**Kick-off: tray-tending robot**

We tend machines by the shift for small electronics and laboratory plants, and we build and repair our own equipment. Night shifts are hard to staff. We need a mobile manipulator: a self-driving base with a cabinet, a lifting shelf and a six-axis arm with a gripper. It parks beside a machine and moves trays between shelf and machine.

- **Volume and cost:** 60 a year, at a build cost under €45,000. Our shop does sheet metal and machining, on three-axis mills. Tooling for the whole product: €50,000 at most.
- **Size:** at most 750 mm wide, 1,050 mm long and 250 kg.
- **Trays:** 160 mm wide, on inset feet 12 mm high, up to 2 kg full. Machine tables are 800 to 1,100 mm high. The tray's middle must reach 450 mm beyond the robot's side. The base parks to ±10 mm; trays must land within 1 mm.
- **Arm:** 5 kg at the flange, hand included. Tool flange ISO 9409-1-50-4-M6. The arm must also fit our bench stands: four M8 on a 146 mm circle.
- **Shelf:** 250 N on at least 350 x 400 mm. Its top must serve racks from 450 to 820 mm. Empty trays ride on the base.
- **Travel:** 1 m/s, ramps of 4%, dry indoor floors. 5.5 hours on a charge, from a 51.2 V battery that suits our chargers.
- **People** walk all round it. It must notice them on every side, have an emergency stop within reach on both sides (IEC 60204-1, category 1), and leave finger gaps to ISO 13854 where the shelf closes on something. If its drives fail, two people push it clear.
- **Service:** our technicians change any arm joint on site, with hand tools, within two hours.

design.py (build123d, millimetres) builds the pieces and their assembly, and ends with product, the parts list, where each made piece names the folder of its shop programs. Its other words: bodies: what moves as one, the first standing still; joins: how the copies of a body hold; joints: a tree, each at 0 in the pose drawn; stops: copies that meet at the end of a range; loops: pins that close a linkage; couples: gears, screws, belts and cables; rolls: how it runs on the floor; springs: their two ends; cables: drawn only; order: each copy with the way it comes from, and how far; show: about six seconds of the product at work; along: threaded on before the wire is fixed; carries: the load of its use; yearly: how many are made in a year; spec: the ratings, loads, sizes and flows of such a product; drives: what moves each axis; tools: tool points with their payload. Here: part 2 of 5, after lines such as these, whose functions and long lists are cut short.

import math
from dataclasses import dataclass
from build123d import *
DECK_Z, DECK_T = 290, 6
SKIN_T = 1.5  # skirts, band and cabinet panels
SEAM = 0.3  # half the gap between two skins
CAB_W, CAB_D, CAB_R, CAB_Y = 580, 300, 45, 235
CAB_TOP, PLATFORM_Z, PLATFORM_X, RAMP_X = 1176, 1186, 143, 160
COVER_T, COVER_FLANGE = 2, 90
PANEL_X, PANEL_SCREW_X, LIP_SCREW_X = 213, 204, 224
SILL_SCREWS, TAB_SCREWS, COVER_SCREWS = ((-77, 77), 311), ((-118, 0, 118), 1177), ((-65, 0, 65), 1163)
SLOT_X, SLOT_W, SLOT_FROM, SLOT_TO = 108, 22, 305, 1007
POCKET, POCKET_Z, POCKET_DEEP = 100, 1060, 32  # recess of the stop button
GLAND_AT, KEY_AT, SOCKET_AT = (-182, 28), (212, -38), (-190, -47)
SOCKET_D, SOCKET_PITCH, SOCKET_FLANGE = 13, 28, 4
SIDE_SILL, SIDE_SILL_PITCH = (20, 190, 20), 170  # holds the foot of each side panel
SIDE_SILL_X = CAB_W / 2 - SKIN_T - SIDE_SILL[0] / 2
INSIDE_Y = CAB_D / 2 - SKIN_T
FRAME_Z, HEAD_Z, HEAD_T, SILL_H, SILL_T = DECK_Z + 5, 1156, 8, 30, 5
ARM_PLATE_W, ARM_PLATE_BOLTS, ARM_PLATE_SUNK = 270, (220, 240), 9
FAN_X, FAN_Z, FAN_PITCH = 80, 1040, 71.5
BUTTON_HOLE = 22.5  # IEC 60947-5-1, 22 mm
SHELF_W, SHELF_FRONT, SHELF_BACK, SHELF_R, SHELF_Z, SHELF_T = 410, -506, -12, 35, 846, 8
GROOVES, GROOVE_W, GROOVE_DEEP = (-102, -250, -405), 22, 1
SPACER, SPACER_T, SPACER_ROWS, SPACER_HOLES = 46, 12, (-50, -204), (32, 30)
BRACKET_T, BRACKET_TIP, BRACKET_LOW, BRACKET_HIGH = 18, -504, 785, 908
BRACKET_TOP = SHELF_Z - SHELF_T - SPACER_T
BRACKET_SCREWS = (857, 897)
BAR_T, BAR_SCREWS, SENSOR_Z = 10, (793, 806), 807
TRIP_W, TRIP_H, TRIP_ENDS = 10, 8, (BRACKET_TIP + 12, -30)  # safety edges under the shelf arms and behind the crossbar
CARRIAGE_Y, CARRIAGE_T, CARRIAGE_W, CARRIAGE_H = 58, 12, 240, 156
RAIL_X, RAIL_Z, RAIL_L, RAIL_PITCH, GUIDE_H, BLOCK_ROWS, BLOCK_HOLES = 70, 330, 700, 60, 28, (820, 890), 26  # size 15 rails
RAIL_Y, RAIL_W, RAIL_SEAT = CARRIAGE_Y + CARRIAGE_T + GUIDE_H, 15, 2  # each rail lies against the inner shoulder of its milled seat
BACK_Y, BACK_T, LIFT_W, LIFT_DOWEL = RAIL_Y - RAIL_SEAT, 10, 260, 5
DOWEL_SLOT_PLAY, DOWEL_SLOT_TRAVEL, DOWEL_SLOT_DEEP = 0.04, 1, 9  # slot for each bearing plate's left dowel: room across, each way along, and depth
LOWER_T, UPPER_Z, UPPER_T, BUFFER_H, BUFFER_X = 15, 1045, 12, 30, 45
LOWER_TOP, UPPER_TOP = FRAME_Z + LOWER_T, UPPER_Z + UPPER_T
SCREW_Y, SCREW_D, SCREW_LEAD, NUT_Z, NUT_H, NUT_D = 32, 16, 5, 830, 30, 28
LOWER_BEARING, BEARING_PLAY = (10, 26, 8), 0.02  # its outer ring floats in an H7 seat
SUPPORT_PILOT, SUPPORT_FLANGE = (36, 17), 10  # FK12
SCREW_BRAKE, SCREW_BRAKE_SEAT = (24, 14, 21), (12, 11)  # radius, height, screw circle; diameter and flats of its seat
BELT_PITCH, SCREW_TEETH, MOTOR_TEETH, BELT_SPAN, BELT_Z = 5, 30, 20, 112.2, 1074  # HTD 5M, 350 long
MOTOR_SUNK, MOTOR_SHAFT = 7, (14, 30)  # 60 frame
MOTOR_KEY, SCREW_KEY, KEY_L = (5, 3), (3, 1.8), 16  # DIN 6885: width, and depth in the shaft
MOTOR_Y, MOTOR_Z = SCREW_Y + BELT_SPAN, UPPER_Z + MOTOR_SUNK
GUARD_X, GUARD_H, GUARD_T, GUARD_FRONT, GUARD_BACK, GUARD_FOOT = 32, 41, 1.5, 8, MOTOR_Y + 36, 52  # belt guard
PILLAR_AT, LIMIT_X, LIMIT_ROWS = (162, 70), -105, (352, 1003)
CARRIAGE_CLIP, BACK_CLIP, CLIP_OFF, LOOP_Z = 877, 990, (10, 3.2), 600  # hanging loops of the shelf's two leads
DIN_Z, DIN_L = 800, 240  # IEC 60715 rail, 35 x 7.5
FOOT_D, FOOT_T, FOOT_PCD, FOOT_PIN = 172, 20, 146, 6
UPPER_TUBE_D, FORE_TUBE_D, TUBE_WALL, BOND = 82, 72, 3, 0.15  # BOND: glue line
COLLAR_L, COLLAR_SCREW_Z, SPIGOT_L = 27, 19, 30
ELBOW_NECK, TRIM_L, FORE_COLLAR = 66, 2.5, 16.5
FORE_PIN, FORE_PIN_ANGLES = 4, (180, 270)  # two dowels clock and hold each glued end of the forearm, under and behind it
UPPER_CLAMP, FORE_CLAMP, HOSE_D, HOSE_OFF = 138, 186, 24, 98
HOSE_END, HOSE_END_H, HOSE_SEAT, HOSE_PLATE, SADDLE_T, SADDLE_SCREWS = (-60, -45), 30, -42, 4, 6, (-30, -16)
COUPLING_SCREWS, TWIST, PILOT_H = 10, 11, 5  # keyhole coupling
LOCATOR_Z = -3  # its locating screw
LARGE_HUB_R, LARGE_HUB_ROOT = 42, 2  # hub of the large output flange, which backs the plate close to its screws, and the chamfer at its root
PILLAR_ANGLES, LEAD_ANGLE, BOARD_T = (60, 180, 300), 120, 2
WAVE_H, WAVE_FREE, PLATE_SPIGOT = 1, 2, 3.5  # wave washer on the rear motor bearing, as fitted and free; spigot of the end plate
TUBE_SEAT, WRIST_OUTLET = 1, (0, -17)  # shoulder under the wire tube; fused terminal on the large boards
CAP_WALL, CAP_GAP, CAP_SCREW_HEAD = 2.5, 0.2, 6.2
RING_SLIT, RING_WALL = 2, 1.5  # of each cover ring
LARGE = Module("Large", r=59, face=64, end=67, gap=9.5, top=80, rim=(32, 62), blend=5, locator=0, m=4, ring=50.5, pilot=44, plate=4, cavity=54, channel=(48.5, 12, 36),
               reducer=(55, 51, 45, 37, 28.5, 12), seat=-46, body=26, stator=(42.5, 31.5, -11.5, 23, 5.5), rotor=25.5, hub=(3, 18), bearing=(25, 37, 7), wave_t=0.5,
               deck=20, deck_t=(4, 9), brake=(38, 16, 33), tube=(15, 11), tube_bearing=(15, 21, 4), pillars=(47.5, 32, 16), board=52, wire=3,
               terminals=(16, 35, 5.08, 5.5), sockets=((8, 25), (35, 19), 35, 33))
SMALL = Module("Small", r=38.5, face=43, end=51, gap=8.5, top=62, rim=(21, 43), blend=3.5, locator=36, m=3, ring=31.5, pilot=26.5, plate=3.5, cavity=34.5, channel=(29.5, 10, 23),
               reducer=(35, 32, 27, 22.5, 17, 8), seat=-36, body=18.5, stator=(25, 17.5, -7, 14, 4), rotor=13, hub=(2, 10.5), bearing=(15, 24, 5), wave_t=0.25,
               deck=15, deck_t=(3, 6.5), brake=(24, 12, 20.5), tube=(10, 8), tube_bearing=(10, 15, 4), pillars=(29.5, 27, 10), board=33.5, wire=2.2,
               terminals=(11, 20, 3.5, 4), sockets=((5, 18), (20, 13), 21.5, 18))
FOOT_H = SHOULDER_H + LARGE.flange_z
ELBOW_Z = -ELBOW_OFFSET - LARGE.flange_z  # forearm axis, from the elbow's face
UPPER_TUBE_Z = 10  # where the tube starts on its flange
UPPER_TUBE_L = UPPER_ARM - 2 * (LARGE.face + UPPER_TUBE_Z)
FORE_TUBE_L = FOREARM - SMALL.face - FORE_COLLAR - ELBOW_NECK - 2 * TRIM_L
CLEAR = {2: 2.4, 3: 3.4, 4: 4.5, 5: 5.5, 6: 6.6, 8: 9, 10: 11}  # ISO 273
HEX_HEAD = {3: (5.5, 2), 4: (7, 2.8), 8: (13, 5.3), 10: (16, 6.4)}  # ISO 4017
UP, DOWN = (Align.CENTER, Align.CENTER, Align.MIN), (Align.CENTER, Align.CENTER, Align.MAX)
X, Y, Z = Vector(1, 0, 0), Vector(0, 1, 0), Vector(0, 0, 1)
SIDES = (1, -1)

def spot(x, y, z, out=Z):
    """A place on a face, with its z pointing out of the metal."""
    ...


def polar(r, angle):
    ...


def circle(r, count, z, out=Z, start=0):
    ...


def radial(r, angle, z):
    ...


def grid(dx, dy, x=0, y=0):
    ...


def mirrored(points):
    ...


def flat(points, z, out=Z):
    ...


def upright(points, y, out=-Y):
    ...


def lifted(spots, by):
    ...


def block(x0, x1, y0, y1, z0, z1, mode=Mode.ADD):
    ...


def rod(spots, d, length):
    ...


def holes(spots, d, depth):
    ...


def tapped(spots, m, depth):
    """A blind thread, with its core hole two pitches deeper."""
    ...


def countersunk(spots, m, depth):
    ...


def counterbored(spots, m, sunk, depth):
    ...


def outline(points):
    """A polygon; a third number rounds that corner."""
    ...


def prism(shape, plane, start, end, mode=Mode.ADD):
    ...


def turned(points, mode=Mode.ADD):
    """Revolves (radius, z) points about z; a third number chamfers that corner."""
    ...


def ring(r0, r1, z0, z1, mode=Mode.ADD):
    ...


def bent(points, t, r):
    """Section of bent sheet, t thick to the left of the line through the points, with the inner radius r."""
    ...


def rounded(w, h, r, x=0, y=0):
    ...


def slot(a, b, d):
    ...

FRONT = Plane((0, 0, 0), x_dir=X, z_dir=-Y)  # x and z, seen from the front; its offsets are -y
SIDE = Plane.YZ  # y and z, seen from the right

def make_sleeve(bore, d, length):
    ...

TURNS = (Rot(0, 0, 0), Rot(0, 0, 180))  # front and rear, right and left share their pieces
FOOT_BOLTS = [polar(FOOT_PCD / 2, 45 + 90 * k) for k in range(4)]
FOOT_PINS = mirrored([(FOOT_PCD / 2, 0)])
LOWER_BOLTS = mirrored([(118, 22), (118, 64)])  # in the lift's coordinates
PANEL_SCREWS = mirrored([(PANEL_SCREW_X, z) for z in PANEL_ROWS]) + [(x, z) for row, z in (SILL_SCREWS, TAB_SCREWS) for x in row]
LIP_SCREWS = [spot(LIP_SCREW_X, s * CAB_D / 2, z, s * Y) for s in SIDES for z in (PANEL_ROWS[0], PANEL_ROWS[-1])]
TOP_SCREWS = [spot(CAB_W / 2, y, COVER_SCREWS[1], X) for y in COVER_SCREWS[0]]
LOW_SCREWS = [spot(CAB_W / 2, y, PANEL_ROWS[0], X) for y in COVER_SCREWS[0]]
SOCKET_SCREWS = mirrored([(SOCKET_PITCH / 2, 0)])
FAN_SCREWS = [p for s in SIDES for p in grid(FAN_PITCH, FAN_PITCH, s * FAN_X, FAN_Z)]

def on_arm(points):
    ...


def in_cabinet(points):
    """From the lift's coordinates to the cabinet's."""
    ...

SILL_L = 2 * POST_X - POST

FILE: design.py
def make_side_sill():
    with BuildPart() as sill:
        with Locations((SIDE_SILL_X, 0, DECK_Z)):
            Box(*SIDE_SILL, align=UP)
        holes(flat([(SIDE_SILL_X, s * SIDE_SILL_PITCH / 2) for s in SIDES], DECK_Z + SIDE_SILL[2]), CLEAR[5], SIDE_SILL[2])
        holes(lifted(LOW_SCREWS, -SKIN_T), 4, SIDE_SILL[0])
    return sill.part


def make_frame_head():
    top = HEAD_Z + HEAD_T
    with BuildPart() as head:
        block(-SILL_L / 2, SILL_L / 2, -INSIDE_Y, INSIDE_Y, HEAD_Z, top)
        prism(rounded(170, 190, 30, 0, 0), Plane.XY, HEAD_Z, top, Mode.SUBTRACT)
        prism(rounded(80, 34, 12, -SILL_L / 2, GLAND_AT[1]), Plane.XY, HEAD_Z, top, Mode.SUBTRACT)
        prism(rounded(40, 24, 8, -SILL_L / 2, SOCKET_AT[1]), Plane.XY, HEAD_Z, top, Mode.SUBTRACT)
        holes(flat(grid(*ARM_PLATE_BOLTS), top), 8, HEAD_T)
        holes(flat(in_cabinet(mirrored([PILLAR_AT])), top), CLEAR[8], HEAD_T)
    return head.part


def make_arm_plate():
    low, top = HEAD_Z + HEAD_T, PLATFORM_Z - COVER_T
    with BuildPart() as plate:
        block(-ARM_PLATE_W / 2, ARM_PLATE_W / 2, -INSIDE_Y, INSIDE_Y, low, top)
        holes(flat(on_arm([(0, 0)]), top), 50, top - low)
        holes(flat(on_arm(FOOT_BOLTS), top), 8, top - low)
        holes(flat(on_arm(FOOT_PINS), top), FOOT_PIN, top - low)
        counterbored(flat(grid(*ARM_PLATE_BOLTS), top), 8, ARM_PLATE_SUNK, top - low)
        tapped([spot(x, s * INSIDE_Y, TAB_SCREWS[1], s * Y) for x in TAB_SCREWS[0] for s in SIDES], 4, 9)
    return plate.part


def make_top_cover():
    x, y, t = CAB_W / 2 - SKIN_T, INSIDE_Y, COVER_T
    top = [(x, CAB_TOP), (RAMP_X, CAB_TOP), (PLATFORM_X, PLATFORM_Z), (-PLATFORM_X, PLATFORM_Z), (-RAMP_X, CAB_TOP), (-x, CAB_TOP)]
    with BuildPart() as cover:
        prism(bent(top, t, t), FRONT, -y, y)
        prism(rounded(2 * x, 2 * y, CAB_R - SKIN_T), Plane.XY, HEAD_Z, PLATFORM_Z, Mode.INTERSECT)
        for s in SIDES:  # reliefs beside the flanges
            block(s * (x - 3 * t), s * x, -COVER_FLANGE - t, COVER_FLANGE + t, HEAD_Z, CAB_TOP, Mode.SUBTRACT)
        flange = bent([(x, CAB_TOP - 22), (x, CAB_TOP), (x - 3 * t, CAB_TOP)], t, t)
        for turn in TURNS:
            prism(flange, Plane(turn * FRONT.location), -COVER_FLANGE, COVER_FLANGE)
        holes([turn * at for turn in TURNS for at in lifted(TOP_SCREWS, -SKIN_T)], CLEAR[4], t)
        holes(flat(on_arm([(0, 0)]), PLATFORM_Z), 50, t)
        holes(flat(on_arm(FOOT_BOLTS), PLATFORM_Z), CLEAR[8], t)
        holes(flat(on_arm(FOOT_PINS), PLATFORM_Z), FOOT_PIN + 0.6, t)
        for at, d in ((GLAND_AT, 25.5), (KEY_AT, BUTTON_HOLE), (SOCKET_AT, SOCKET_D + 0.5)):
            holes(flat([at], CAB_TOP), d, t)
        holes([Pos(*SOCKET_AT) * at for at in flat(SOCKET_SCREWS, CAB_TOP)], CLEAR[3], t)
    return cover.part


def panel():
    half = [(PANEL_X, DECK_Z + 2 * SEAM), (PANEL_X, CAB_TOP), (RAMP_X, CAB_TOP), (PLATFORM_X, PLATFORM_Z)]
    prism(outline(half + [(-x, z) for x, z in half[::-1]]), FRONT, INSIDE_Y, CAB_D / 2)
    holes(upright(PANEL_SCREWS, -CAB_D / 2), CLEAR[4], SKIN_T)


def make_front_panel():
    with BuildPart() as front:
        panel()
        for s in SIDES:
            prism(rounded(SLOT_W, SLOT_TO - SLOT_FROM, 1, s * SLOT_X, (SLOT_FROM + SLOT_TO) / 2), FRONT, INSIDE_Y, CAB_D / 2, Mode.SUBTRACT)
    return front.part


def make_rear_panel():
    """Service panel with fan grilles above and air inlets below."""
    with BuildPart() as rear:
        panel()
        holes(upright(FAN_SCREWS, -CAB_D / 2), CLEAR[4], SKIN_T)
        for s in SIDES:
            for k in range(-3, 4):
                half = math.sqrt(34 ** 2 - (9 * k) ** 2)
                for z, reach in ((FAN_Z + 9 * k, round(half)), (400 + 12 * k, 55)):
                    prism(slot((s * FAN_X - reach, z), (s * FAN_X + reach, z), 5), FRONT, INSIDE_Y, CAB_D / 2, Mode.SUBTRACT)
    return rear.part


def make_side_panel():
    x, y, lip = CAB_W / 2, CAB_D / 2, PANEL_X + 2 * SEAM
    with BuildPart() as side:
        prism(bent([(lip, -y), (x, -y), (x, y), (lip, y)], SKIN_T, CAB_R - SKIN_T), Plane.XY, DECK_Z + 2 * SEAM, CAB_TOP)
        prism(rounded(POCKET - 2 * SKIN_T, POCKET - 2 * SKIN_T, 2, 0, POCKET_Z), SIDE, x - SKIN_T, x, Mode.SUBTRACT)
        holes(LIP_SCREWS + TOP_SCREWS + LOW_SCREWS, CLEAR[4], SKIN_T)
    return side.part


def make_stop_pocket():
    """Its floor lies on z = 0."""
    h, flat_part = POCKET / 2, POCKET / 2 - 2 * SKIN_T - 0.5
    section = bent([(-h, POCKET_DEEP), (-h, -SKIN_T), (h, -SKIN_T), (h, POCKET_DEEP)], SKIN_T, SKIN_T)
    with BuildPart() as pocket:
        prism(section, FRONT, -flat_part, flat_part)
        prism(section, SIDE, -flat_part, flat_part)
        holes([spot(0, 0, 0)], BUTTON_HOLE, SKIN_T)
    return pocket.part


def make_fan():
    with BuildPart() as fan:
        prism(rounded(80, 80, 4), Plane.XY, 0, 25)
        ring(17, 38, 3, 25, Mode.SUBTRACT)
        for k in range(4):
            prism(outline([polar(r, 90 * k + a) for r, turn in ((37.5, (8, 33, 57, 82)), (19, (75, 45, 15))) for a in turn]), Plane.XY, 0, 3, Mode.SUBTRACT)
        with Locations((0, 0, 14)), PolarLocations(25, 7):
            Box(22, 18, 1.2, rotation=(40, 0, 0))
        holes(flat(grid(FAN_PITCH, FAN_PITCH), 25), 4, 25)
    return fan.part


def make_key_switch():
    """With its key in, and the key's fob lying beside it."""
    with BuildPart() as switch:
        turned([(0, -38), (10.5, -38), (10.5, -14), (11, -14), (11, 0), (14, 0), (14, 13, 1.5), (10, 13), (10, 18, 1), (0, 18)])
        prism(outline([(-4, 17), (4, 17), (4, 24), (8, 27, 2), (8, 43, 5), (-8, 43, 5), (-8, 27, 2), (-4, 24)]), FRONT, -1.5, 1.5)
        prism(slot((4, 28), (22, 16), 4), FRONT, -1, 1)
        prism(slot((21, 17), (32, 14), 15), FRONT, -4, 4)
    return switch.part


def make_service_socket():
    """Its flange lies under the cover."""
    with BuildPart() as socket:
        turned([(0, -12), (SOCKET_D / 2, -12), (SOCKET_D / 2, 7, 1), (0, 7)])
        prism(rounded(SOCKET_PITCH + 8, SOCKET_D + 3, 3), Plane.XY, -COVER_T - SOCKET_FLANGE, -COVER_T)
        holes(flat(SOCKET_SCREWS, -COVER_T), 3, SOCKET_FLANGE)
    return socket.part


def make_hose_gland(height):
    """M25 x 1.5 fitting for the corrugated hose; the panel's face lies on z = 0."""
    with BuildPart() as gland:
        turned([(9, -10), (12.5, -10, 0.8), (12.5, 0), (17.5, 0), (17.5, height, 3), (HOSE_D / 2 + 0.3, height), (HOSE_D / 2 + 0.3, height - 20), (9, height - 20)])
    return gland.part


# ======================================================================== Lift
RAIL_ROWS = [RAIL_Z + 20 + RAIL_PITCH * k for k in range(12)]
EDGE_SCREWS = [(x, BACK_Y + BACK_T / 2) for x in (-110, -40, 40, 110)]
EDGE_DOWELS = mirrored([(90, BACK_Y + BACK_T / 2)])
SCREW_BRAKE_SCREWS = [polar(SCREW_BRAKE[2], 90 + 120 * k) for k in range(3)]
LIFT_BUFFERS = mirrored([(BUFFER_X, CARRIAGE_Y + CARRIAGE_T / 2)])
BLOCK_SCREWS = [p for s in SIDES for z in BLOCK_ROWS for p in grid(BLOCK_HOLES, BLOCK_HOLES, s * RAIL_X, z)]
NUT_BRACKET_SCREWS = grid(48, 16, 0, NUT_Z + NUT_H / 2)
NUT_SCREWS = [polar(19, 45 + 90 * k) for k in range(4)]  # DIN 69051 flange
SUPPORT_SCREWS = [polar(22, 45 + 90 * k) for k in range(4)]  # FK12
MOTOR_SCREWS = [polar(35, 45 + 90 * k) for k in range(4)]  # 60 frame
GUARD_SCREWS = mirrored([(GUARD_X + 14, y) for y in (GUARD_FRONT + 10, GUARD_FOOT - 10)])
CARRIAGE_CLIPS, BACK_CLIPS = ([Location(Plane((s * x, y, z), -Y, s * X)) for s in SIDES]
                              for x, y, z in ((CARRIAGE_W / 2, CARRIAGE_Y + CARRIAGE_T / 2, CARRIAGE_CLIP), (LIFT_W / 2, BACK_Y + BACK_T / 2, BACK_CLIP)))
DIN_SCREWS = mirrored([(DIN_L / 2 - 6, DIN_Z)])
SHELF_SCREWS = [p for s in SIDES for y in SPACER_ROWS for p in grid(*SPACER_HOLES, s * SLOT_X, y)]
SPACER_SCREWS = [(0, -10), (0, 10)]
BAR_L = 2 * SLOT_X - BRACKET_T
CARRIAGE_BACK, CARRIAGE_TOP = CARRIAGE_Y + CARRIAGE_T, BRACKET_LOW + CARRIAGE_H


def about(points, y):
    return [(u, v + y) for u, v in points]


def dowel_slot():
    """The right dowel places a bearing plate in a reamed hole; the left one only clocks it, in a slot that points at that hole."""
    x, y = EDGE_DOWELS[1]
    return slot((x - DOWEL_SLOT_TRAVEL, y), (x + DOWEL_SLOT_TRAVEL, y), LIFT_DOWEL + DOWEL_SLOT_PLAY)


def make_lift_back_plate():
    """Its ends are milled square to the rail seats, and dowels place the two bearing plates on them."""
    with BuildPart() as plate:
        block(-LIFT_W / 2, LIFT_W / 2, BACK_Y, BACK_Y + BACK_T, LOWER_TOP, UPPER_Z)
        for s in SIDES:
            block(s * (RAIL_X - RAIL_W / 2), s * (RAIL_X + RAIL_W / 2 + 2), BACK_Y, RAIL_Y, LOWER_TOP, UPPER_Z, Mode.SUBTRACT)
        for z in (480, 670):
            prism(rounded(90, 150, 15, 0, z), FRONT, -BACK_Y - BACK_T, -BACK_Y, Mode.SUBTRACT)
        holes(upright(mirrored([(RAIL_X, z) for z in RAIL_ROWS]) + DIN_SCREWS, BACK_Y), 4, BACK_T)
        holes(upright([(LIMIT_X, z) for z in LIMIT_ROWS], BACK_Y), 12, BACK_T)
        tapped(flat(EDGE_SCREWS, LOWER_TOP, -Z) + flat(EDGE_SCREWS, UPPER_Z), 5, 12)
        holes(flat(EDGE_DOWELS, LOWER_TOP, -Z) + flat(EDGE_DOWELS, UPPER_Z), LIFT_DOWEL, 8)
        tapped(BACK_CLIPS, 4, 9)
    return plate.part


def make_lift_lower_plate():
    with BuildPart() as plate:
        block(-LIFT_W / 2, LIFT_W / 2, SCREW_Y - SCREW_BRAKE[0] + 1, BACK_Y + BACK_T + 4, FRAME_Z, LOWER_TOP)
        holes(flat([(0, SCREW_Y)], LOWER_TOP), LOWER_BEARING[1] + BEARING_PLAY, LOWER_BEARING[2] + 2)
        holes(flat([(0, SCREW_Y)], LOWER_TOP), LOWER_BEARING[1] - 6, LOWER_T)
        holes(flat(LOWER_BOLTS, LOWER_TOP), CLEAR[5], LOWER_T)
        holes(flat(LIFT_BUFFERS, LOWER_TOP), 6, LOWER_T)
        holes(flat(EDGE_DOWELS[:1], LOWER_TOP), LIFT_DOWEL, LOWER_T)
        prism(dowel_slot(), Plane.XY, LOWER_TOP - DOWEL_SLOT_DEEP, LOWER_TOP, Mode.SUBTRACT)
        tapped(flat(about(SCREW_BRAKE_SCREWS, SCREW_Y), LOWER_TOP), 3, 8)
        counterbored(flat(EDGE_SCREWS, FRAME_Z, -Z), 5, 5.5, LOWER_T)
    return plate.part


def make_lift_upper_plate():
    """The screw's support centres in its bore; the motor sits in a pocket, and slides in slots to tension the belt."""
    x, back = PILLAR_AT[0] + 14, BACK_Y + BACK_T + 4
    half = [(x, 6, 6), (x, back, 6), (42, back, 12), (42, MOTOR_Y + 38, 6)]
    with BuildPart() as plate:
        prism(outline(half + [(-p[0], *p[1:]) for p in half[::-1]]), Plane.XY, UPPER_Z, UPPER_TOP)
        prism(rounded(62, 66, 5, 0, MOTOR_Y), Plane.XY, UPPER_Z, MOTOR_Z, Mode.SUBTRACT)
        holes(flat([(0, SCREW_Y)], UPPER_TOP), SUPPORT_PILOT[0], UPPER_T)
        holes(flat(EDGE_DOWELS[:1], UPPER_TOP), LIFT_DOWEL, UPPER_T)
        prism(dowel_slot(), Plane.XY, UPPER_Z, UPPER_Z + DOWEL_SLOT_DEEP, Mode.SUBTRACT)
        holes(flat(about(SUPPORT_SCREWS, SCREW_Y) + GUARD_SCREWS, UPPER_TOP), 4, UPPER_T)
        holes(flat(EDGE_SCREWS, UPPER_TOP), CLEAR[5], UPPER_T)
        holes(flat(LIFT_BUFFERS, UPPER_TOP), 6, UPPER_T)
        holes(flat(mirrored([PILLAR_AT]), UPPER_TOP), 8, UPPER_T)
        for (u, v), d in [((0, 0), 50.2)] + [(p, CLEAR[5]) for p in MOTOR_SCREWS]:
            prism(slot((u, MOTOR_Y + v - 2), (u, MOTOR_Y + v + 2), d), Plane.XY, UPPER_Z, UPPER_TOP, Mode.SUBTRACT)
    return plate.part


def make_belt_guard():
    """A hood that keeps fingers out of the belt; its feet stand on z = 0."""
    x, h, t = GUARD_X, GUARD_H, GUARD_T
    end, low = GUARD_BACK - t - 0.5, 2 * t + 2
    with BuildPart() as guard:
        prism(bent([(-x - 22, 0), (-x, 0), (-x, h), (x, h), (x, 0), (x + 22, 0)], t, t), FRONT, -GUARD_FOOT, -GUARD_FRONT)
        prism(bent([(-x, low), (-x, h), (x, h), (x, low)], t, t), FRONT, -end, -GUARD_FOOT)
        prism(bent([(GUARD_FOOT, h), (GUARD_BACK, h), (GUARD_BACK, low)], t, t), SIDE, -x + t + 0.5, x - t - 0.5)
        holes(flat(GUARD_SCREWS, t), CLEAR[4], t)
    return guard.part


LIFT_PILLAR = (9, 20, HEAD_Z - UPPER_TOP)  # bore, diameter, length


def make_lift_pillar():
    return make_sleeve(*LIFT_PILLAR)


def make_carriage():
    with BuildPart() as plate:
        block(-CARRIAGE_W / 2, CARRIAGE_W / 2, CARRIAGE_Y, CARRIAGE_BACK, BRACKET_LOW, CARRIAGE_TOP)
        counterbored(upright(BLOCK_SCREWS, CARRIAGE_Y), 4, 4.5, CARRIAGE_T)
        holes(upright(mirrored([(SLOT_X, z) for z in BRACKET_SCREWS]), CARRIAGE_Y), 6, CARRIAGE_T)
        holes(upright(NUT_BRACKET_SCREWS, CARRIAGE_Y), 5, CARRIAGE_T)
        tapped(CARRIAGE_CLIPS, 4, 9)
    return plate.part


NUT_BRACKET_FRONT = 10


def make_nut_bracket():
    """It is screwed tight with the nut run up to the screw's support."""
    with BuildPart() as bracket:
        block(-31, 31, NUT_BRACKET_FRONT, CARRIAGE_Y, NUT_Z, NUT_Z + NUT_H)
        holes(flat([(0, SCREW_Y)], NUT_Z + NUT_H), NUT_D, NUT_H)
        tapped(flat(about(NUT_SCREWS, SCREW_Y), NUT_Z, -Z), 5, 12)
        counterbored(upright(NUT_BRACKET_SCREWS, NUT_BRACKET_FRONT), 5, 7, CARRIAGE_Y - NUT_BRACKET_FRONT)
    return bracket.part


def make_shelf_arm():
    """Passes through its slot in the front panel; x = 0 is its middle."""
    with BuildPart() as arm:
        prism(outline([(BRACKET_TIP, BRACKET_LOW), (CARRIAGE_Y, BRACKET_LOW), (CARRIAGE_Y, BRACKET_HIGH), (0, BRACKET_HIGH), (0, BRACKET_TOP, 9), (BRACKET_TIP, BRACKET_TOP)]),
              SIDE, -BRACKET_T / 2, BRACKET_T / 2)
        countersunk(upright([(0, z) for z in BRACKET_SCREWS], 0), 6, CARRIAGE_Y)
        tapped(flat([p for y in SPACER_ROWS for p in about(SPACER_SCREWS, y)], BRACKET_TOP), 5, 12)
        holes([spot(BRACKET_T / 2, BRACKET_TIP + BAR_T / 2, z, X) for z in BAR_SCREWS], CLEAR[4], BRACKET_T)
    return arm.part


def make_shelf_spacer():
    with BuildPart() as spacer:
        Box(SPACER, SPACER, SPACER_T, align=UP)
        holes(flat(grid(*SPACER_HOLES), SPACER_T), 5, SPACER_T)
        counterbored(flat(SPACER_SCREWS, SPACER_T), 5, 5.5, SPACER_T)
    return spacer.part


def make_shelf():
    with BuildPart() as shelf:
        prism(rounded(SHELF_W, SHELF_BACK - SHELF_FRONT, SHELF_R, 0, (SHELF_BACK + SHELF_FRONT) / 2), Plane.XY, SHELF_Z - SHELF_T, SHELF_Z)
        for y in GROOVES:
            block(-SHELF_W, SHELF_W, y - GROOVE_W / 2, y + GROOVE_W / 2, SHELF_Z - GROOVE_DEEP, SHELF_Z, Mode.SUBTRACT)
        countersunk(flat(SHELF_SCREWS, SHELF_Z), 5, SHELF_T)
        holes(flat(grid(36, 16, 0, SPACER_ROWS[1]), SHELF_Z), 5, SHELF_T)
    return shelf.part


def make_crossbar():
    half = [(BAR_L / 2, BRACKET_LOW + 2), (BAR_L / 2, 813), (62, 813, 5), (62, 829, 5)]
    with BuildPart() as bar:
        prism(outline(half + [(-p[0], *p[1:]) for p in half[::-1]]), FRONT, -BRACKET_TIP - BAR_T, -BRACKET_TIP)
        holes(upright([(0, SENSOR_Z)], BRACKET_TIP), 18, BAR_T)
        tapped([spot(s * BAR_L / 2, BRACKET_TIP + BAR_T / 2, z, s * X) for s in SIDES for z in BAR_SCREWS], 4, 9)
    return bar.part


def make_shelf_sensor():
    with BuildPart() as sensor:
        turned([(0, -42), (9, -42, 1), (9, 0), (13, 0), (13, 3, 1), (7, 3), (7, 1), (0, 1)])
    return sensor.part


def make_trip_edge(length, carrier=0):
    """It hangs under z = 0 along y, if need be from a carrier strip that is stuck on by its side."""
    w = TRIP_W / 2
    with BuildPart() as edge:
        prism(outline([(-w, carrier), (-w, -TRIP_H, w - 0.5), (w, -TRIP_H, w - 0.5), (w, carrier)]), FRONT, -length / 2, length / 2)
    return edge.part


TRIP_L, BAR_TRIP_L, LIMIT_L = TRIP_ENDS[1] - TRIP_ENDS[0], BAR_L - 24, BACK_Y - CARRIAGE_BACK - 2


def make_limit_sensor():
    with BuildPart() as sensor:
        turned([(0, -16), (6, -16, 0.8), (6, LIMIT_L, 0.5), (0, LIMIT_L)])
    return sensor.part


def make_cable_clip():
    """A P-clip; its screw stands on z, and the cable runs along y."""
    x, r = CLIP_OFF
    with BuildPart() as clip:
        block(-5, x, -5, 5, 0, 2)
        rod([spot(x, -5, r, Y)], 2 * r, 10)
        holes([spot(x, 5, r, Y)], 4, 10)
        holes([spot(0, 0, 2)], CLEAR[4], 2)
    return clip.part


def make_rail():
    """Its underside lies on y = 0, and it stands toward -y."""
    half = [(7.5, 0), (7.5, -6), (5.5, -8), (5.5, -10), (7.5, -12), (7.5, -15)]
    with BuildPart() as rail:
        prism(outline(half + [(-x, y) for x, y in half[::-1]]), Plane.XY, RAIL_Z, RAIL_Z + RAIL_L)
        holes(upright([(0, z) for z in RAIL_ROWS], -15), CLEAR[4], 15)
        holes(upright([(0, z) for z in RAIL_ROWS], -15), 7.5, 5.3)
    return rail.part


BLOCK_TAPS = upright(grid(BLOCK_HOLES, BLOCK_HOLES), -GUIDE_H)


def make_rail_block():
    half = [(17, -GUIDE_H), (17, -4.3), (7.56, -4.3), (7.56, -6.03), (5.56, -8.03), (5.56, -9.97), (7.56, -11.97), (7.56, -15.06)]
    with BuildPart() as carriage:
        prism(outline(half + [(-x, y) for x, y in half[::-1]]), Plane.XY, -30.5, 30.5)
        holes(BLOCK_TAPS, 4, 6)
    return carriage.part


SUPPORT_Z, LOCK_NUT_Z = UPPER_Z - SUPPORT_FLANGE, UPPER_Z + SUPPORT_PILOT[1] + 1
SCREW_KEY_Z, MOTOR_KEY_Z = BELT_Z + 1, BELT_Z - 10


def keyway(key, d, z, mode=Mode.SUBTRACT):
    """A parallel key on the +y side of a shaft, from z upward, or its seat."""
    width, deep = key
    prism(slot((0, z + width / 2), (0, z + KEY_L - width / 2), width), FRONT, deep - d / 2 - width, deep - d / 2, mode)


def make_key(key, d, z):
    with BuildPart() as bar:
        keyway(key, d, z, Mode.ADD)
    return bar.part


def make_ball_screw():
    r, (seat, flats), brake_top = SCREW_D / 2, SCREW_BRAKE_SEAT, LOWER_TOP + SCREW_BRAKE[1] + 1
    with BuildPart() as screw:
        turned([(0, LOWER_TOP - 9), (5, LOWER_TOP - 9, 0.5), (5, LOWER_TOP - 1), (seat / 2, LOWER_TOP - 1), (seat / 2, brake_top), (r, brake_top), (r, SUPPORT_Z), (6, SUPPORT_Z),
                (6, LOCK_NUT_Z + 9), (5, LOCK_NUT_Z + 9), (5, BELT_Z + 20, 0.5), (0, BELT_Z + 20)])
        for s in SIDES:
            block(s * flats / 2, s * r, -r, r, LOWER_TOP - 1, brake_top - 1, Mode.SUBTRACT)
        keyway(SCREW_KEY, 10, SCREW_KEY_Z)
    return screw.part


def make_screw_brake():
    """Holds the screw itself, and so the shelf, even if the belt breaks."""
    r, high, _ = SCREW_BRAKE
    with BuildPart() as brake:
        ring(SCREW_D / 2 + 1, r, 0, high)
        ring(0, r - 5.9, 2, 5.2, Mode.SUBTRACT)
        holes(flat(SCREW_BRAKE_SCREWS, high), CLEAR[3], high)
    return brake.part


def make_screw_brake_disc():
    seat, flats = SCREW_BRAKE_SEAT
    with BuildPart() as disc:
        ring(0, SCREW_BRAKE[0] - 6, 2.1, 5.1)
        ring(0, SCREW_D / 2 + 0.7, 1.2, 9)
        with BuildPart(mode=Mode.SUBTRACT):
            Cylinder(seat / 2 + 0.03, 40)
            Box(flats + 0.06, 40, 40, mode=Mode.INTERSECT)
    return disc.part


def make_ball_nut():
    with BuildPart() as nut:
        turned([(SCREW_D / 2 + 0.05, -10), (24, -10), (24, 0), (NUT_D / 2 - 0.02, 0), (NUT_D / 2 - 0.02, 32, 0.8), (SCREW_D / 2 + 0.05, 32)])
        block(-25, 25, -20, 20, -10, 32, Mode.INTERSECT)
        holes(flat(NUT_SCREWS, 0), CLEAR[5], 10)
    return nut.part


def make_screw_support():
    """FK12, with two angular-contact bearings. Its flange bears on z = 0, and its pilot stands in the plate."""
    with BuildPart() as support:
        ring(0, 27, -SUPPORT_FLANGE, 0)
        block(-22, 22, -22, 22, -SUPPORT_FLANGE, 0, Mode.INTERSECT)
        turned([(0, 0), (SUPPORT_PILOT[0] / 2 - 0.01, 0), (SUPPORT_PILOT[0] / 2 - 0.01, SUPPORT_PILOT[1], 0.5), (0, SUPPORT_PILOT[1])])
        Hole(9.6)
        ring(0, 12.1, -5, 12, Mode.SUBTRACT)
        holes(flat(SUPPORT_SCREWS, 0), CLEAR[4], SUPPORT_FLANGE)
    return support.part


def make_screw_support_rings():
    with BuildPart() as rings:
        ring(6, 9.55, -SUPPORT_FLANGE, LOCK_NUT_Z - UPPER_Z)
        ring(6, 12.05, -4.95, 11.95)
    return rings.part


MOTOR_TAPS = flat(MOTOR_SCREWS, 0)


def make_lift_motor():
    with BuildPart() as motor:
        prism(rounded(60, 60, 5), Plane.XY, -12, 0)
        prism(rounded(60, 60, 12), Plane.XY, -98, -12)
        ring(0, 27, -122, -98)
        ring(0, 24.98, 0, 3)
        holes([spot(0, 0, 3)], 14.1, 30)
        holes(MOTOR_TAPS, 5, 12)
    return motor.part


def make_lift_motor_shaft():
    d, length = MOTOR_SHAFT
    with BuildPart() as shaft:
        turned([(0, -26.9), (d / 2, -26.9), (d / 2, length, 0.5), (0, length)])
        keyway(MOTOR_KEY, d, MOTOR_KEY_Z - MOTOR_Z)
    return shaft.part


def pulley_radius(teeth):
    return teeth * BELT_PITCH / (2 * math.pi) - 0.57


def make_pulley(teeth, bore, key):
    """Drawn over the tips of its teeth; the belt lies between z = 0 and z = 10. The key drives it, and a set screw keeps it in its place."""
    r, (width, deep) = pulley_radius(teeth), key
    with BuildPart() as pulley:
        turned([(bore / 2, -1.5), (r + 2.5, -1.5), (r + 2.5, 0), (r, 0), (r, 10), (r + 2.5, 10), (r + 2.5, 11.5), (12.5, 11.5), (12.5, 20, 0.5), (bore / 2, 20)])
        block(-width / 2 - 0.01, width / 2 + 0.01, 0, bore / 2 - deep + width + 0.2, -1.5, 20, Mode.SUBTRACT)
        holes([spot(12.5, 0, 15.5, X)], 4, 12.5)
    return pulley.part


def make_belt():
    with BuildPart() as belt:
        for grow, mode in ((1.7, Mode.ADD), (0, Mode.SUBTRACT)):
            big, small = pulley_radius(SCREW_TEETH) + grow, pulley_radius(MOTOR_TEETH) + grow
            lean = math.degrees(math.asin((big - small) / BELT_SPAN))
            a, b = polar(big, lean), (polar(small, lean)[0], polar(small, lean)[1] + BELT_SPAN)
            with BuildSketch(Plane.XY.offset(0.5)):
                with BuildLine():
                    Line(a, b)
                    ThreePointArc(b, (0, BELT_SPAN + small), (-b[0], b[1]))
                    Line((-b[0], b[1]), (-a[0], a[1]))
                    ThreePointArc((-a[0], a[1]), (0, -big), a)
                make_face()
            extrude(amount=9, dir=Z, mode=mode)
    return belt.part


def make_lift_buffer():
    with BuildPart() as buffer:
        turned([(0, -10), (3, -10, 0.6), (3, 0), (10, 0), (10, BUFFER_H, 1.5), (0, BUFFER_H)])
    return buffer.part


def make_din_rail():
    """Its back lies on y = 0."""
    with BuildPart() as rail:
        prism(outline([(0, -13.5), (6.5, -13.5), (6.5, -17.5), (7.5, -17.5), (7.5, -12.5), (1, -12.5), (1, 12.5), (7.5, 12.5), (7.5, 17.5), (6.5, 17.5), (6.5, 13.5), (0, 13.5)]), SIDE, -DIN_L / 2, DIN_L / 2)
        holes(upright([(x, 0) for x, _ in DIN_SCREWS], 1, Y), CLEAR[4], 1)
    return rail.part


def make_din_unit(width, depth, height):
    """Its catch hooks 0.5 behind the edges of the rail."""
    half = [(depth - 20, height / 2), (4.5, height / 2), (4.5, 18), (5.5, 17), (6.5, 17), (6.5, 17.5), (7.5, 17.5)]
    with BuildPart() as unit:
        prism(outline([(depth, 22), (depth - 20, 22)] + half + [(y, -z) for y, z in half[::-1]] + [(depth - 20, -22), (depth, -22)]), SIDE, -width / 2, width / 2)
    return unit.part


# ======================================================================== Arm: couplings
def coupling_spots(j, z=0):
    return circle(j.ring, COUPLING_SCREWS, z, start=180 / COUPLING_SCREWS)


def side_face(j):
    """The coupling on a housing's side: z out of the face, x toward the cap."""
    return Location(Plane((j.face, 0, 0), x_dir=Z, z_dir=X))


def coupling_seat(j, at, outside):
    """Recess for the pilot, ten threads, and the thread of the locating screw."""
    holes([at], 2 * j.pilot, PILOT_H + 0.3)
    with Locations(at):
        Cone(j.pilot, j.pilot + 0.5, 0.5, align=DOWN, mode=Mode.SUBTRACT)
    tapped([at * s for s in coupling_spots(j)], j.m, 2 * j.m - 0.5)
    holes([at * radial(outside + j.blend, j.locator, LOCATOR_Z)], 3, outside + j.blend - j.pilot + 1)


def keyhole_flange(j, bore, back):
    """Pilot and plate of a flange that is pushed over the screw heads and twisted; its face lies on z = 0."""
    p = j.pilot - 0.03
    turned([*bore, (p - 3, -PILOT_H), (p, -PILOT_H, 0.5), (p, 0), (j.flange_r, 0, 0.3), (j.flange_r, j.plate), *back])
    head = HEX_HEAD[j.m][0] * 2 / math.sqrt(3) + 0.5
    for k in range(COUPLING_SCREWS):
        angle = 360 * (k + 0.5) / COUPLING_SCREWS
        with BuildSketch(mode=Mode.PRIVATE) as keyhole:
            SlotArc(Edge.make_circle(j.ring, start_angle=angle - TWIST, end_angle=angle), CLEAR[j.m])
            with Locations(polar(j.ring, angle - TWIST)):
                Circle(round(head, 1) / 2)
        prism(keyhole.sketch, Plane.XY, 0, j.plate, Mode.SUBTRACT)
    with BuildSketch(mode=Mode.PRIVATE) as notch:  # the locating screw ends in here
        with Locations(Rot(0, 0, j.locator) * Pos(p - 1, 0)):
            Rectangle(4.6, 3.1)
    prism(notch.sketch, Plane.XY, -PILOT_H, LOCATOR_Z + 2, Mode.SUBTRACT)


def make_output_flange(j):
    hub, thick, tube, lip, p = j.reducer[3], j.output_z - j.flange_z, j.tube[0] / 2 + 0.015, j.tube[0] / 2 - 0.5, j.pilot - 3.03
    flank = [(LARGE_HUB_R, j.plate, LARGE_HUB_ROOT), (LARGE_HUB_R, thick)] if j is LARGE else [(hub, j.plate), (hub, thick)]
    with BuildPart() as flange:
        keyhole_flange(j, [(tube, TUBE_SEAT), (lip, TUBE_SEAT), (lip, 0, 0.5), (p, 0)], [*flank, (hub - 12, thick), (hub - 12, thick + 1.5, 0.3), (tube, thick + 1.5, 0.3)])
        counterbored(circle(j.reducer[4], j.reducer[5], 0, -Z), j.m, j.m + 0.5, thick)
    return flange.part


def make_cover_ring(j):
    """Hides the coupling screws; it is slit, so that it springs off for the spanner. The rubber band lies on its step."""
    inner, step = j.flange_r + 0.1, j.gap / 2
    with BuildPart() as cover:
        turned([(inner, 0, 0.2), (j.r - 1.4, 0), (j.r - 1.4, step), (inner + RING_WALL, step), (inner + RING_WALL, j.gap - 0.4), (inner, j.gap - 0.4)])
        block(-j.r, 0, -RING_SLIT / 2, RING_SLIT / 2, 0, j.gap, Mode.SUBTRACT)
    return cover.part


def make_rubber_band(j):
    """As it sits, stretched by a twelfth."""
    return make_sleeve(2 * (j.r - 1.4), 2 * (j.r - 0.2), j.gap / 2)


# ======================================================================== Arm: joint modules
def rim_plane(j, above=0):
    return Location((0, 0, sum(j.rim) / 2 + above), (0, -j.slope, 0))

def housing_body(j, stock=0):
    """The two barrels with their blend, and the shallow step that arches over each flank."""
    rise, step = 0.36 * j.r, 0.8
    with BuildPart(mode=Mode.PRIVATE) as body:
        with Locations((0, 0, -j.end - stock)):
            Cylinder(j.r, j.end + stock + j.top, align=UP, rotation=(0, 0, 180))
        with Locations(Plane.YZ):
            Cylinder(j.side, j.face + 5, align=UP, rotation=(0, 0, 90))
        fillet(body.edges().filter_by(GeomType.BSPLINE), j.blend)
        block(j.face + stock, 2 * j.face, -j.r, j.r, -j.r, j.r, Mode.SUBTRACT)
        with BuildPart(mode=Mode.SUBTRACT):
            with BuildSketch(FRONT):
                with BuildLine():
                    arch = ThreePointArc((-0.9 * j.r, -j.end + 1), (-0.05 * j.r, -j.end + rise), (0.72 * j.r, -j.end + 1))
                    Polyline(arch @ 1, (0.72 * j.r, -j.end - 5), (-0.9 * j.r, -j.end - 5), arch @ 0)
                make_face()
            extrude(amount=j.r + 1, both=True)
            Cylinder(j.r - step, 4 * j.end, mode=Mode.SUBTRACT)
        with Locations(rim_plane(j, stock)):
            Box(4 * j.r, 4 * j.r, 2 * j.r, align=UP, mode=Mode.SUBTRACT)
    return body.part


def side_pockets(j):
    """Cored pockets between the spokes of the side face."""
    with BuildPart(mode=Mode.PRIVATE) as pockets:
        with BuildSketch(Plane.YZ) as spokes:
            Circle(j.pilot - 2)
            Circle(j.pilot / 3, mode=Mode.SUBTRACT)
            for angle in (0, 45, 135):
                Rectangle(2 * j.r, j.m + 1, rotation=angle, mode=Mode.SUBTRACT)
            Rectangle(j.channel[1] + 2 * j.m, 2 * j.r, mode=Mode.SUBTRACT)
            fillet(spokes.vertices(), j.m / 2)
        extrude(amount=j.face)
        Cylinder(j.r - 2, 2 * j.r, mode=Mode.SUBTRACT)
    return pockets.part


def reducer_screws(j, z, out=-Z):
    return circle(j.reducer[1], j.reducer[5], z, out, start=180 / j.reducer[5])


def pillar_spots(j, z):
    return flat([polar(j.pillars[0], angle) for angle in PILLAR_ANGLES], z)


def saddle_screws(r):
    return [radial(r, 270, z) for z in SADDLE_SCREWS]


def housing_bore(j):
    """(radius, z) from the output end: reducer flange, reducer body, stator shoulder, stator, room under the cap."""
    flange, _, body = j.reducer[:3]
    stator, low, ledge = j.stator[0] + 0.025, j.stator[2], j.seat + j.body + 1
    return [(flange + 0.25, -j.end), (flange + 0.25, j.seat), (body, j.seat, 0.5), (body, ledge), (stator - 1.5, ledge), (stator - 1.5, low),
            (stator, low), (stator, j.deck, 0.5), (j.cavity, j.deck), (j.cavity, j.top)]


def make_housing(j):
    floor, width, end = j.channel
    with BuildPart() as housing:
        add(housing_body(j))
        turned([(0, -j.end), *housing_bore(j), (0, j.top)], Mode.SUBTRACT)
        coupling_seat(j, side_face(j), j.side)
        add(side_pockets(j), mode=Mode.SUBTRACT)
        prism(slot((0, 0), (0, end - width / 2), width), SIDE, floor, j.face, Mode.SUBTRACT)
        tapped(reducer_screws(j, j.seat), j.m, 2 * j.m + 1.5)
        tapped(pillar_spots(j, j.deck), 3, 6.5)
        if j is SMALL:
            tapped(saddle_screws(j.r), 4, 8)
    return housing.part


def cap_body(j, wall=0):
    """The cap's skin, or with a wall the room inside it; it has one degree of draft."""
    r = j.r + 0.5 - wall
    with BuildPart(mode=Mode.PRIVATE) as body:
        revolve(Plane.XZ * outline([(0, j.rim[0] - 2), (r, j.rim[0] - 2), (r - (j.top - wall - j.rim[0] + 2) * math.tan(math.radians(1)), j.top - wall, j.r / 8 - wall), (0, j.top - wall)]), Axis.Z)
    return body.part


def make_cap(j):
    with BuildPart() as cap:
        add(cap_body(j))
        with BuildPart():  # bead along the rim
            Cylinder(j.r + 1.1, j.top, align=UP)
            with Locations(rim_plane(j, 2.8)):
                Box(4 * j.r, 4 * j.r, 2 * j.r, align=UP, mode=Mode.SUBTRACT)
        add(cap_body(j, CAP_WALL), mode=Mode.SUBTRACT)
        with Locations(rim_plane(j, CAP_GAP)):
            Box(4 * j.r, 4 * j.r, 2 * j.r, align=DOWN, mode=Mode.SUBTRACT)
        with Locations(*pillar_spots(j, j.boss_z)):
            Cone(4.4, 4.5, j.top - j.boss_z - 1, align=UP)
        holes(pillar_spots(j, j.top), CLEAR[3], j.top - j.boss_z)
        holes(pillar_spots(j, j.top), CAP_SCREW_HEAD, j.top - j.boss_z - 3)
    return cap.part


def hub_screws(j, z):
    return circle(j.hub[1], 4, z, start=45)


def input_bore(j):
    return j.tube[0] / 2 + j.m - 0.5


def make_reducer_case(j):
    flange, _, body, output = j.reducer[:4]
    low, shaft = j.seat - 2 * j.m, j.hub[1] + j.hub[0] + 0.1
    with BuildPart() as case:
        turned([(output + 0.3, j.output_z + 1), (body, j.output_z + 1, 0.5), (body, low), (flange, low, 0.4), (flange, j.seat), (body - 0.015, j.seat), (body - 0.015, j.seat + j.body, 0.8),
                (shaft, j.seat + j.body), (shaft, j.seat), (output + 0.3, j.seat)])
        holes(reducer_screws(j, low), CLEAR[j.m], 2 * j.m)
    return case.part


def make_reducer_output(j):
    output = j.reducer[3]
    with BuildPart() as disc:
        turned([(output - 11.98, j.output_z, 0.3), (output + 0.25, j.output_z, 0.4), (output + 0.25, j.seat - 0.1), (input_bore(j), j.seat - 0.1), (input_bore(j), j.output_z + 2), (output - 11.98, j.output_z + 2)])
        holes(circle(j.reducer[4], j.reducer[5], j.output_z, -Z), j.m, 2 * j.m + 1.5)
    return disc.part


def make_reducer_input(j):
    with BuildPart() as shaft:
        ring(input_bore(j), j.hub[1] + j.hub[0] + 0.05, j.seat + 0.1, j.input_z)
        holes(hub_screws(j, j.input_z), j.hub[0], 10)
    return shaft.part


def make_stator(j):
    r, bore, low, stack, winding = j.stator
    with BuildPart() as stator:
        turned([(bore, low), (bore + 1, low), (bore + 1, low - winding, 1), (r - 2.5, low - winding, 1), (r - 2.5, low), (r, low), (r, low + stack), (r - 2.5, low + stack),
                (r - 2.5, low + stack + winding, 1), (bore + 1, low + stack + winding, 1), (bore + 1, low + stack), (bore, low + stack)])
    return stator.part


def make_rotor(j):
    with BuildPart() as rotor:
        ring(j.rotor, j.stator[1] - 0.6, j.stator[2], j.stator[2] + j.stator[3])
    return rotor.part


def make_motor_shaft(j):
    """Screwed to the wave generator; carries rotor, rear bearing (shrunk on warm), brake disc and, flush with its end, the encoder ring."""
    bore, pilot, seat, journal = j.tube[0] / 2 + j.m / 2 - 1, input_bore(j) - 0.015, j.rotor - 0.02, j.bearing[0] / 2 + 0.003
    shoulder, end = journal + 0.75, j.reader_z - 0.5
    with BuildPart() as shaft:
        turned([(bore, j.input_z - 3, 0.3), (pilot, j.input_z - 3, 0.4), (pilot, j.input_z), (j.rotor + 1.5, j.input_z, 0.3), (j.rotor + 1.5, j.stator[2]), (seat, j.stator[2]), (seat, j.hub_z, 0.4),
                (shoulder, j.hub_z), (shoulder, j.bearing_z), (journal, j.bearing_z), (journal, j.brake_z - 1), (j.brake_seat / 2, j.brake_z), (j.brake_seat / 2, end, 0.3), (bore, end, 0.3)])
        for s in SIDES:
            block(s * j.brake_flats / 2, s * j.rotor, -j.rotor, j.rotor, j.brake_z + 1, end, Mode.SUBTRACT)
        holes(hub_screws(j, j.hub_z), CLEAR[j.hub[0]] - 0.2, j.hub_z - j.input_z)
    return shaft.part


def brake_screws(j, z):
    return circle(j.brake[2], 3, z, start=PILLAR_ANGLES[0])


def make_end_plate(j):
    """Centres in the stator bore and carries the brake. The rear bearing floats in its H7 bore, against a wave washer."""
    outer, spigot, hub, seat = j.cavity - 0.5, j.stator[0], j.brake[0] + 0.5, j.bearing[1] / 2 + 0.01
    low, web, rim, floor = j.deck - PLATE_SPIGOT, j.deck - 1.5, j.deck + j.deck_t[0], j.deck + j.bearing[2]
    with BuildPart() as plate:
        turned([(seat, web, 0.4), (spigot - 1.5, web), (spigot - 1.5, low), (spigot, low, 0.4), (spigot, j.deck), (outer, j.deck), (outer, rim, 0.3), (hub, rim), (hub, j.brake_z, 0.3),
                (seat - 2, j.brake_z), (seat - 2, floor), (seat, floor)])
        holes(pillar_spots(j, rim), CLEAR[3], j.deck_t[0])
        holes(brake_screws(j, j.brake_z), 3, j.brake_z - web)
        prism(slot((j.channel[0] + 3, 0), (j.r, 0), j.channel[1] + 2), Plane.XY, low, j.brake_z, Mode.SUBTRACT)  # bus wires
        prism(slot(polar(spigot - 4, LEAD_ANGLE), polar(j.r, LEAD_ANGLE), 8), Plane.XY, low, j.brake_z, Mode.SUBTRACT)  # motor leads
    return plate.part


def make_wave_washer(j):
    """Three waves, pressed to half their free height between the bearing's outer ring and the end plate."""
    wave, outer = (WAVE_H - j.wave_t) / 2, j.bearing[1] / 2 - 0.25
    rims = [Edge.make_spline([(*polar(r, a), wave + polar(wave, 3 * a)[0]) for a in range(0, 360, 10)], periodic=True) for r in (outer - 2, outer)]
    with BuildPart() as washer:
        extrude(Face.make_surface_from_curves(*rims), amount=j.wave_t, dir=Z)
    return washer.part


def make_brake(j):
    r, high, _ = j.brake
    with BuildPart() as brake:
        ring(j.brake_seat / 2 + 2.5, r, j.brake_z, j.brake_z + high)
        ring(0, r - 7.9, j.brake_z + 2, j.brake_z + 5.2, Mode.SUBTRACT)
        holes(brake_screws(j, j.brake_z + high), CLEAR[3], high)
    return brake.part


def make_brake_disc(j):
    with BuildPart() as disc:
        ring(0, j.brake[0] - 8, j.brake_z + 2.1, j.brake_z + 5.1)
        ring(0, j.brake_seat / 2 + 2.2, j.brake_z + 1.2, j.brake_z + 8)
        with BuildPart(mode=Mode.SUBTRACT):
            Cylinder(j.brake_seat / 2 + 0.03, 4 * j.top)
            Box(j.brake_flats + 0.06, 4 * j.r, 4 * j.top, mode=Mode.INTERSECT)
    return disc.part


def make_motor_encoder_ring(j):
    return make_sleeve(j.brake_seat + 0.04, j.brake_seat + 11, 3)


def make_output_encoder_ring(j):
    """Its hub lies on the inner ring of the wire tube's bearing."""
    bore = j.tube[0] / 2 + 0.02
    with BuildPart() as disc:
        turned([(bore, 0), (bore + 0.7, 0), (bore + 0.7, 0.5), (bore + 4, 0.5), (bore + 4, 2), (bore, 2)])
    return disc.part


def make_encoder_reader(j):
    """One plate reads both rings. It stands on three feet on the brake, and the bearing bonded in its hub keeps the output ring true to it."""
    seat = j.tube_bearing[1] / 2 + 0.011
    with BuildPart() as reader:
        turned([(seat, j.reader_z), (j.brake[0], j.reader_z), (j.brake[0], j.reader_z + BOARD_T), (seat + 2, j.reader_z + BOARD_T), (seat + 2, j.ring_z), (seat, j.ring_z, 0.3)])
        rod(brake_screws(j, j.reader_z - 4), 6, 4)
        holes(brake_screws(j, j.reader_z + BOARD_T), CLEAR[3], 4 + BOARD_T)
    return reader.part


def wire_tube_length(j):
    return j.board_z - 0.5 - j.flange_z - TUBE_SEAT


def make_wire_tube(j):
    """Ground outside; turns with the output, and keeps the wires off the motor shaft."""
    return make_sleeve(j.tube[1], j.tube[0] - 0.01, wire_tube_length(j))


def board_notches(j):
    """Inner end, outer end and width of the notches for the bus wires and for the leads of motor, brake and encoders."""
    return [((j.channel[0] + 3, 0), (j.r + 9, 0), j.channel[1] + 2)] + [(polar(j.board - 2, a), polar(j.r + 9, a), 8) for a in (LEAD_ANGLE, -LEAD_ANGLE)]


def make_drive_board(j):
    with BuildPart() as board:
        ring(j.tube[1] / 2, j.board, 0, BOARD_T)
        for a, b, width in board_notches(j):
            prism(slot(a, b, width), Plane.XY, 0, BOARD_T, Mode.SUBTRACT)
        holes(pillar_spots(j, BOARD_T), 3.2, BOARD_T)
    return board.part


# ======================================================================== Arm: links
def make_foot():
    j = LARGE
    with BuildPart() as foot:
        turned([(j.pilot - 4, 0, 1), (FOOT_D / 2, 0, 0.5), (FOOT_D / 2, FOOT_T, 2), (j.r - 0.5, FOOT_T), (j.r - 0.5, FOOT_H, 0.5), (j.pilot - 4, FOOT_H)])
        coupling_seat(j, Pos(0, 0, FOOT_H), j.r - 0.5)
        holes(flat(FOOT_BOLTS, FOOT_T), CLEAR[8], FOOT_T)
        holes(flat(FOOT_PINS, FOOT_T), FOOT_PIN, FOOT_T)
    return foot.part


COLLAR_ANGLES = (30, 150, 270)


def make_upper_arm_flange():
    j, r = LARGE, UPPER_TUBE_D / 2
    spigot, end = r - TUBE_WALL - BOND, UPPER_TUBE_Z + SPIGOT_L
    with BuildPart() as flange:
        keyhole_flange(j, [(spigot - 5, 0, 0.5), (j.pilot - 3.03, 0)], [(r, j.plate), (r, UPPER_TUBE_Z), (spigot, UPPER_TUBE_Z), (spigot, end, 1), (spigot - 5, end, 0.5)])
        holes([radial(spigot + 1, a, COLLAR_SCREW_Z) for a in COLLAR_ANGLES], 4, 7)
    return flange.part


def make_upper_arm_tube():
    """Its middle lies on z = 0."""
    r, z = UPPER_TUBE_D / 2, UPPER_TUBE_L / 2 + UPPER_TUBE_Z - COLLAR_SCREW_Z
    with BuildPart() as tube:
        ring(r - TUBE_WALL, r, -UPPER_TUBE_L / 2, UPPER_TUBE_L / 2)
        holes([radial(r + 1, s * a, -s * z) for a in COLLAR_ANGLES for s in SIDES], CLEAR[4], TUBE_WALL + 2)
    return tube.part


COLLAR_SEAT = 45


def make_collar():
    j, r = LARGE, UPPER_TUBE_D / 2 + 0.15
    with BuildPart() as collar:
        revolve(Plane.XZ * outline([(j.flange_r + 0.2, 0.2), (j.side + 0.5, 0.2), (j.side + 0.5, 13, 14), (r + 2, COLLAR_L, 1.5), (r, COLLAR_L), (r, 12), (j.flange_r - 3, 9.5), (j.flange_r + 0.2, 6)]), Axis.Z)
        counterbored([radial(j.r, a, COLLAR_SCREW_Z) for a in COLLAR_ANGLES], 4, j.r - COLLAR_SEAT, j.r - r + 1)
    return collar.part


ELBOW_RIM, ELBOW_WALL, ELBOW_LOW = 13, 5, -89
FORE_TUBE_AT = Plane((ELBOW_NECK + TRIM_L, 0, ELBOW_Z), Y, X).location  # in the elbow's coordinates
FORE_PINS = [[radial(FORE_TUBE_D / 2, a, z) for a in FORE_PIN_ANGLES] for z in (SPIGOT_L / 2, FORE_TUBE_L - SPIGOT_L / 2)]


def elbow_body():
    j, r = LARGE, FORE_TUBE_D / 2
    with BuildPart(mode=Mode.PRIVATE) as body:
        with BuildSketch(Plane(Rot(0, 0, 180) * FRONT.location)):
            with BuildLine():
                flank = Spline((j.side, 0), (54, -45), (44, -77), (22, -87.5), (0, ELBOW_LOW), tangents=((0, -1), (-1, 0)))
                Polyline(flank @ 1, (0, 0), flank @ 0)
            make_face()
        revolve(axis=Axis.Z)
        rod([spot(0, 0, ELBOW_Z, X) * Rot(0, 0, 90)], 2 * r, ELBOW_NECK)
        fillet(body.edges().filter_by(GeomType.BSPLINE).filter_by(lambda e: e.center().X > 0), 3)
    return body.part


def elbow_room():
    j, r, low = LARGE, FORE_TUBE_D / 2, ELBOW_LOW + ELBOW_WALL
    with BuildPart(mode=Mode.PRIVATE) as room:
        with BuildSketch(Plane(Rot(0, 0, 180) * FRONT.location)):
            with BuildLine():
                flank = Spline((j.pilot - 3, -ELBOW_RIM), (48.5, -28), (48.5, -45), (39.5, -74), (20, -82.5), (0, low), tangents=((0.6, -1), (-1, 0)))
                Polyline(flank @ 1, (0, 0), (j.pilot - 3, 0), flank @ 0)
            make_face()
        revolve(axis=Axis.Z)
        rod([spot(0, 0, ELBOW_Z, X)], 2 * (r - TUBE_WALL - ELBOW_WALL), ELBOW_NECK + TRIM_L + SPIGOT_L)
    return room.part


def make_elbow():
    """Its face lies on z = 0, and the forearm leaves along x."""
    spigot = FORE_TUBE_D / 2 - TUBE_WALL - BOND
    with BuildPart() as elbow:
        add(elbow_body())
        rod([spot(ELBOW_NECK, 0, ELBOW_Z, X)], 2 * spigot, TRIM_L + SPIGOT_L - 1)
        with Locations(spot(ELBOW_NECK + TRIM_L + SPIGOT_L - 1, 0, ELBOW_Z, X)):
            Cone(spigot, spigot - 1, 1, align=UP)
        add(elbow_room(), mode=Mode.SUBTRACT)
        holes([FORE_TUBE_AT * at for at in FORE_PINS[0]], FORE_PIN, 10)
        coupling_seat(LARGE, Pos(0, 0, 0), LARGE.side)
    return elbow.part


def make_forearm_tube():
    with BuildPart() as tube:
        ring(FORE_TUBE_D / 2 - TUBE_WALL, FORE_TUBE_D / 2, 0, FORE_TUBE_L)
        holes(FORE_PINS[0] + FORE_PINS[1], FORE_PIN, TUBE_WALL + 1)
    return tube.part


def make_trim_ring():
    return make_sleeve(FORE_TUBE_D - 2 * TUBE_WALL, FORE_TUBE_D + 0.6, TRIM_L)
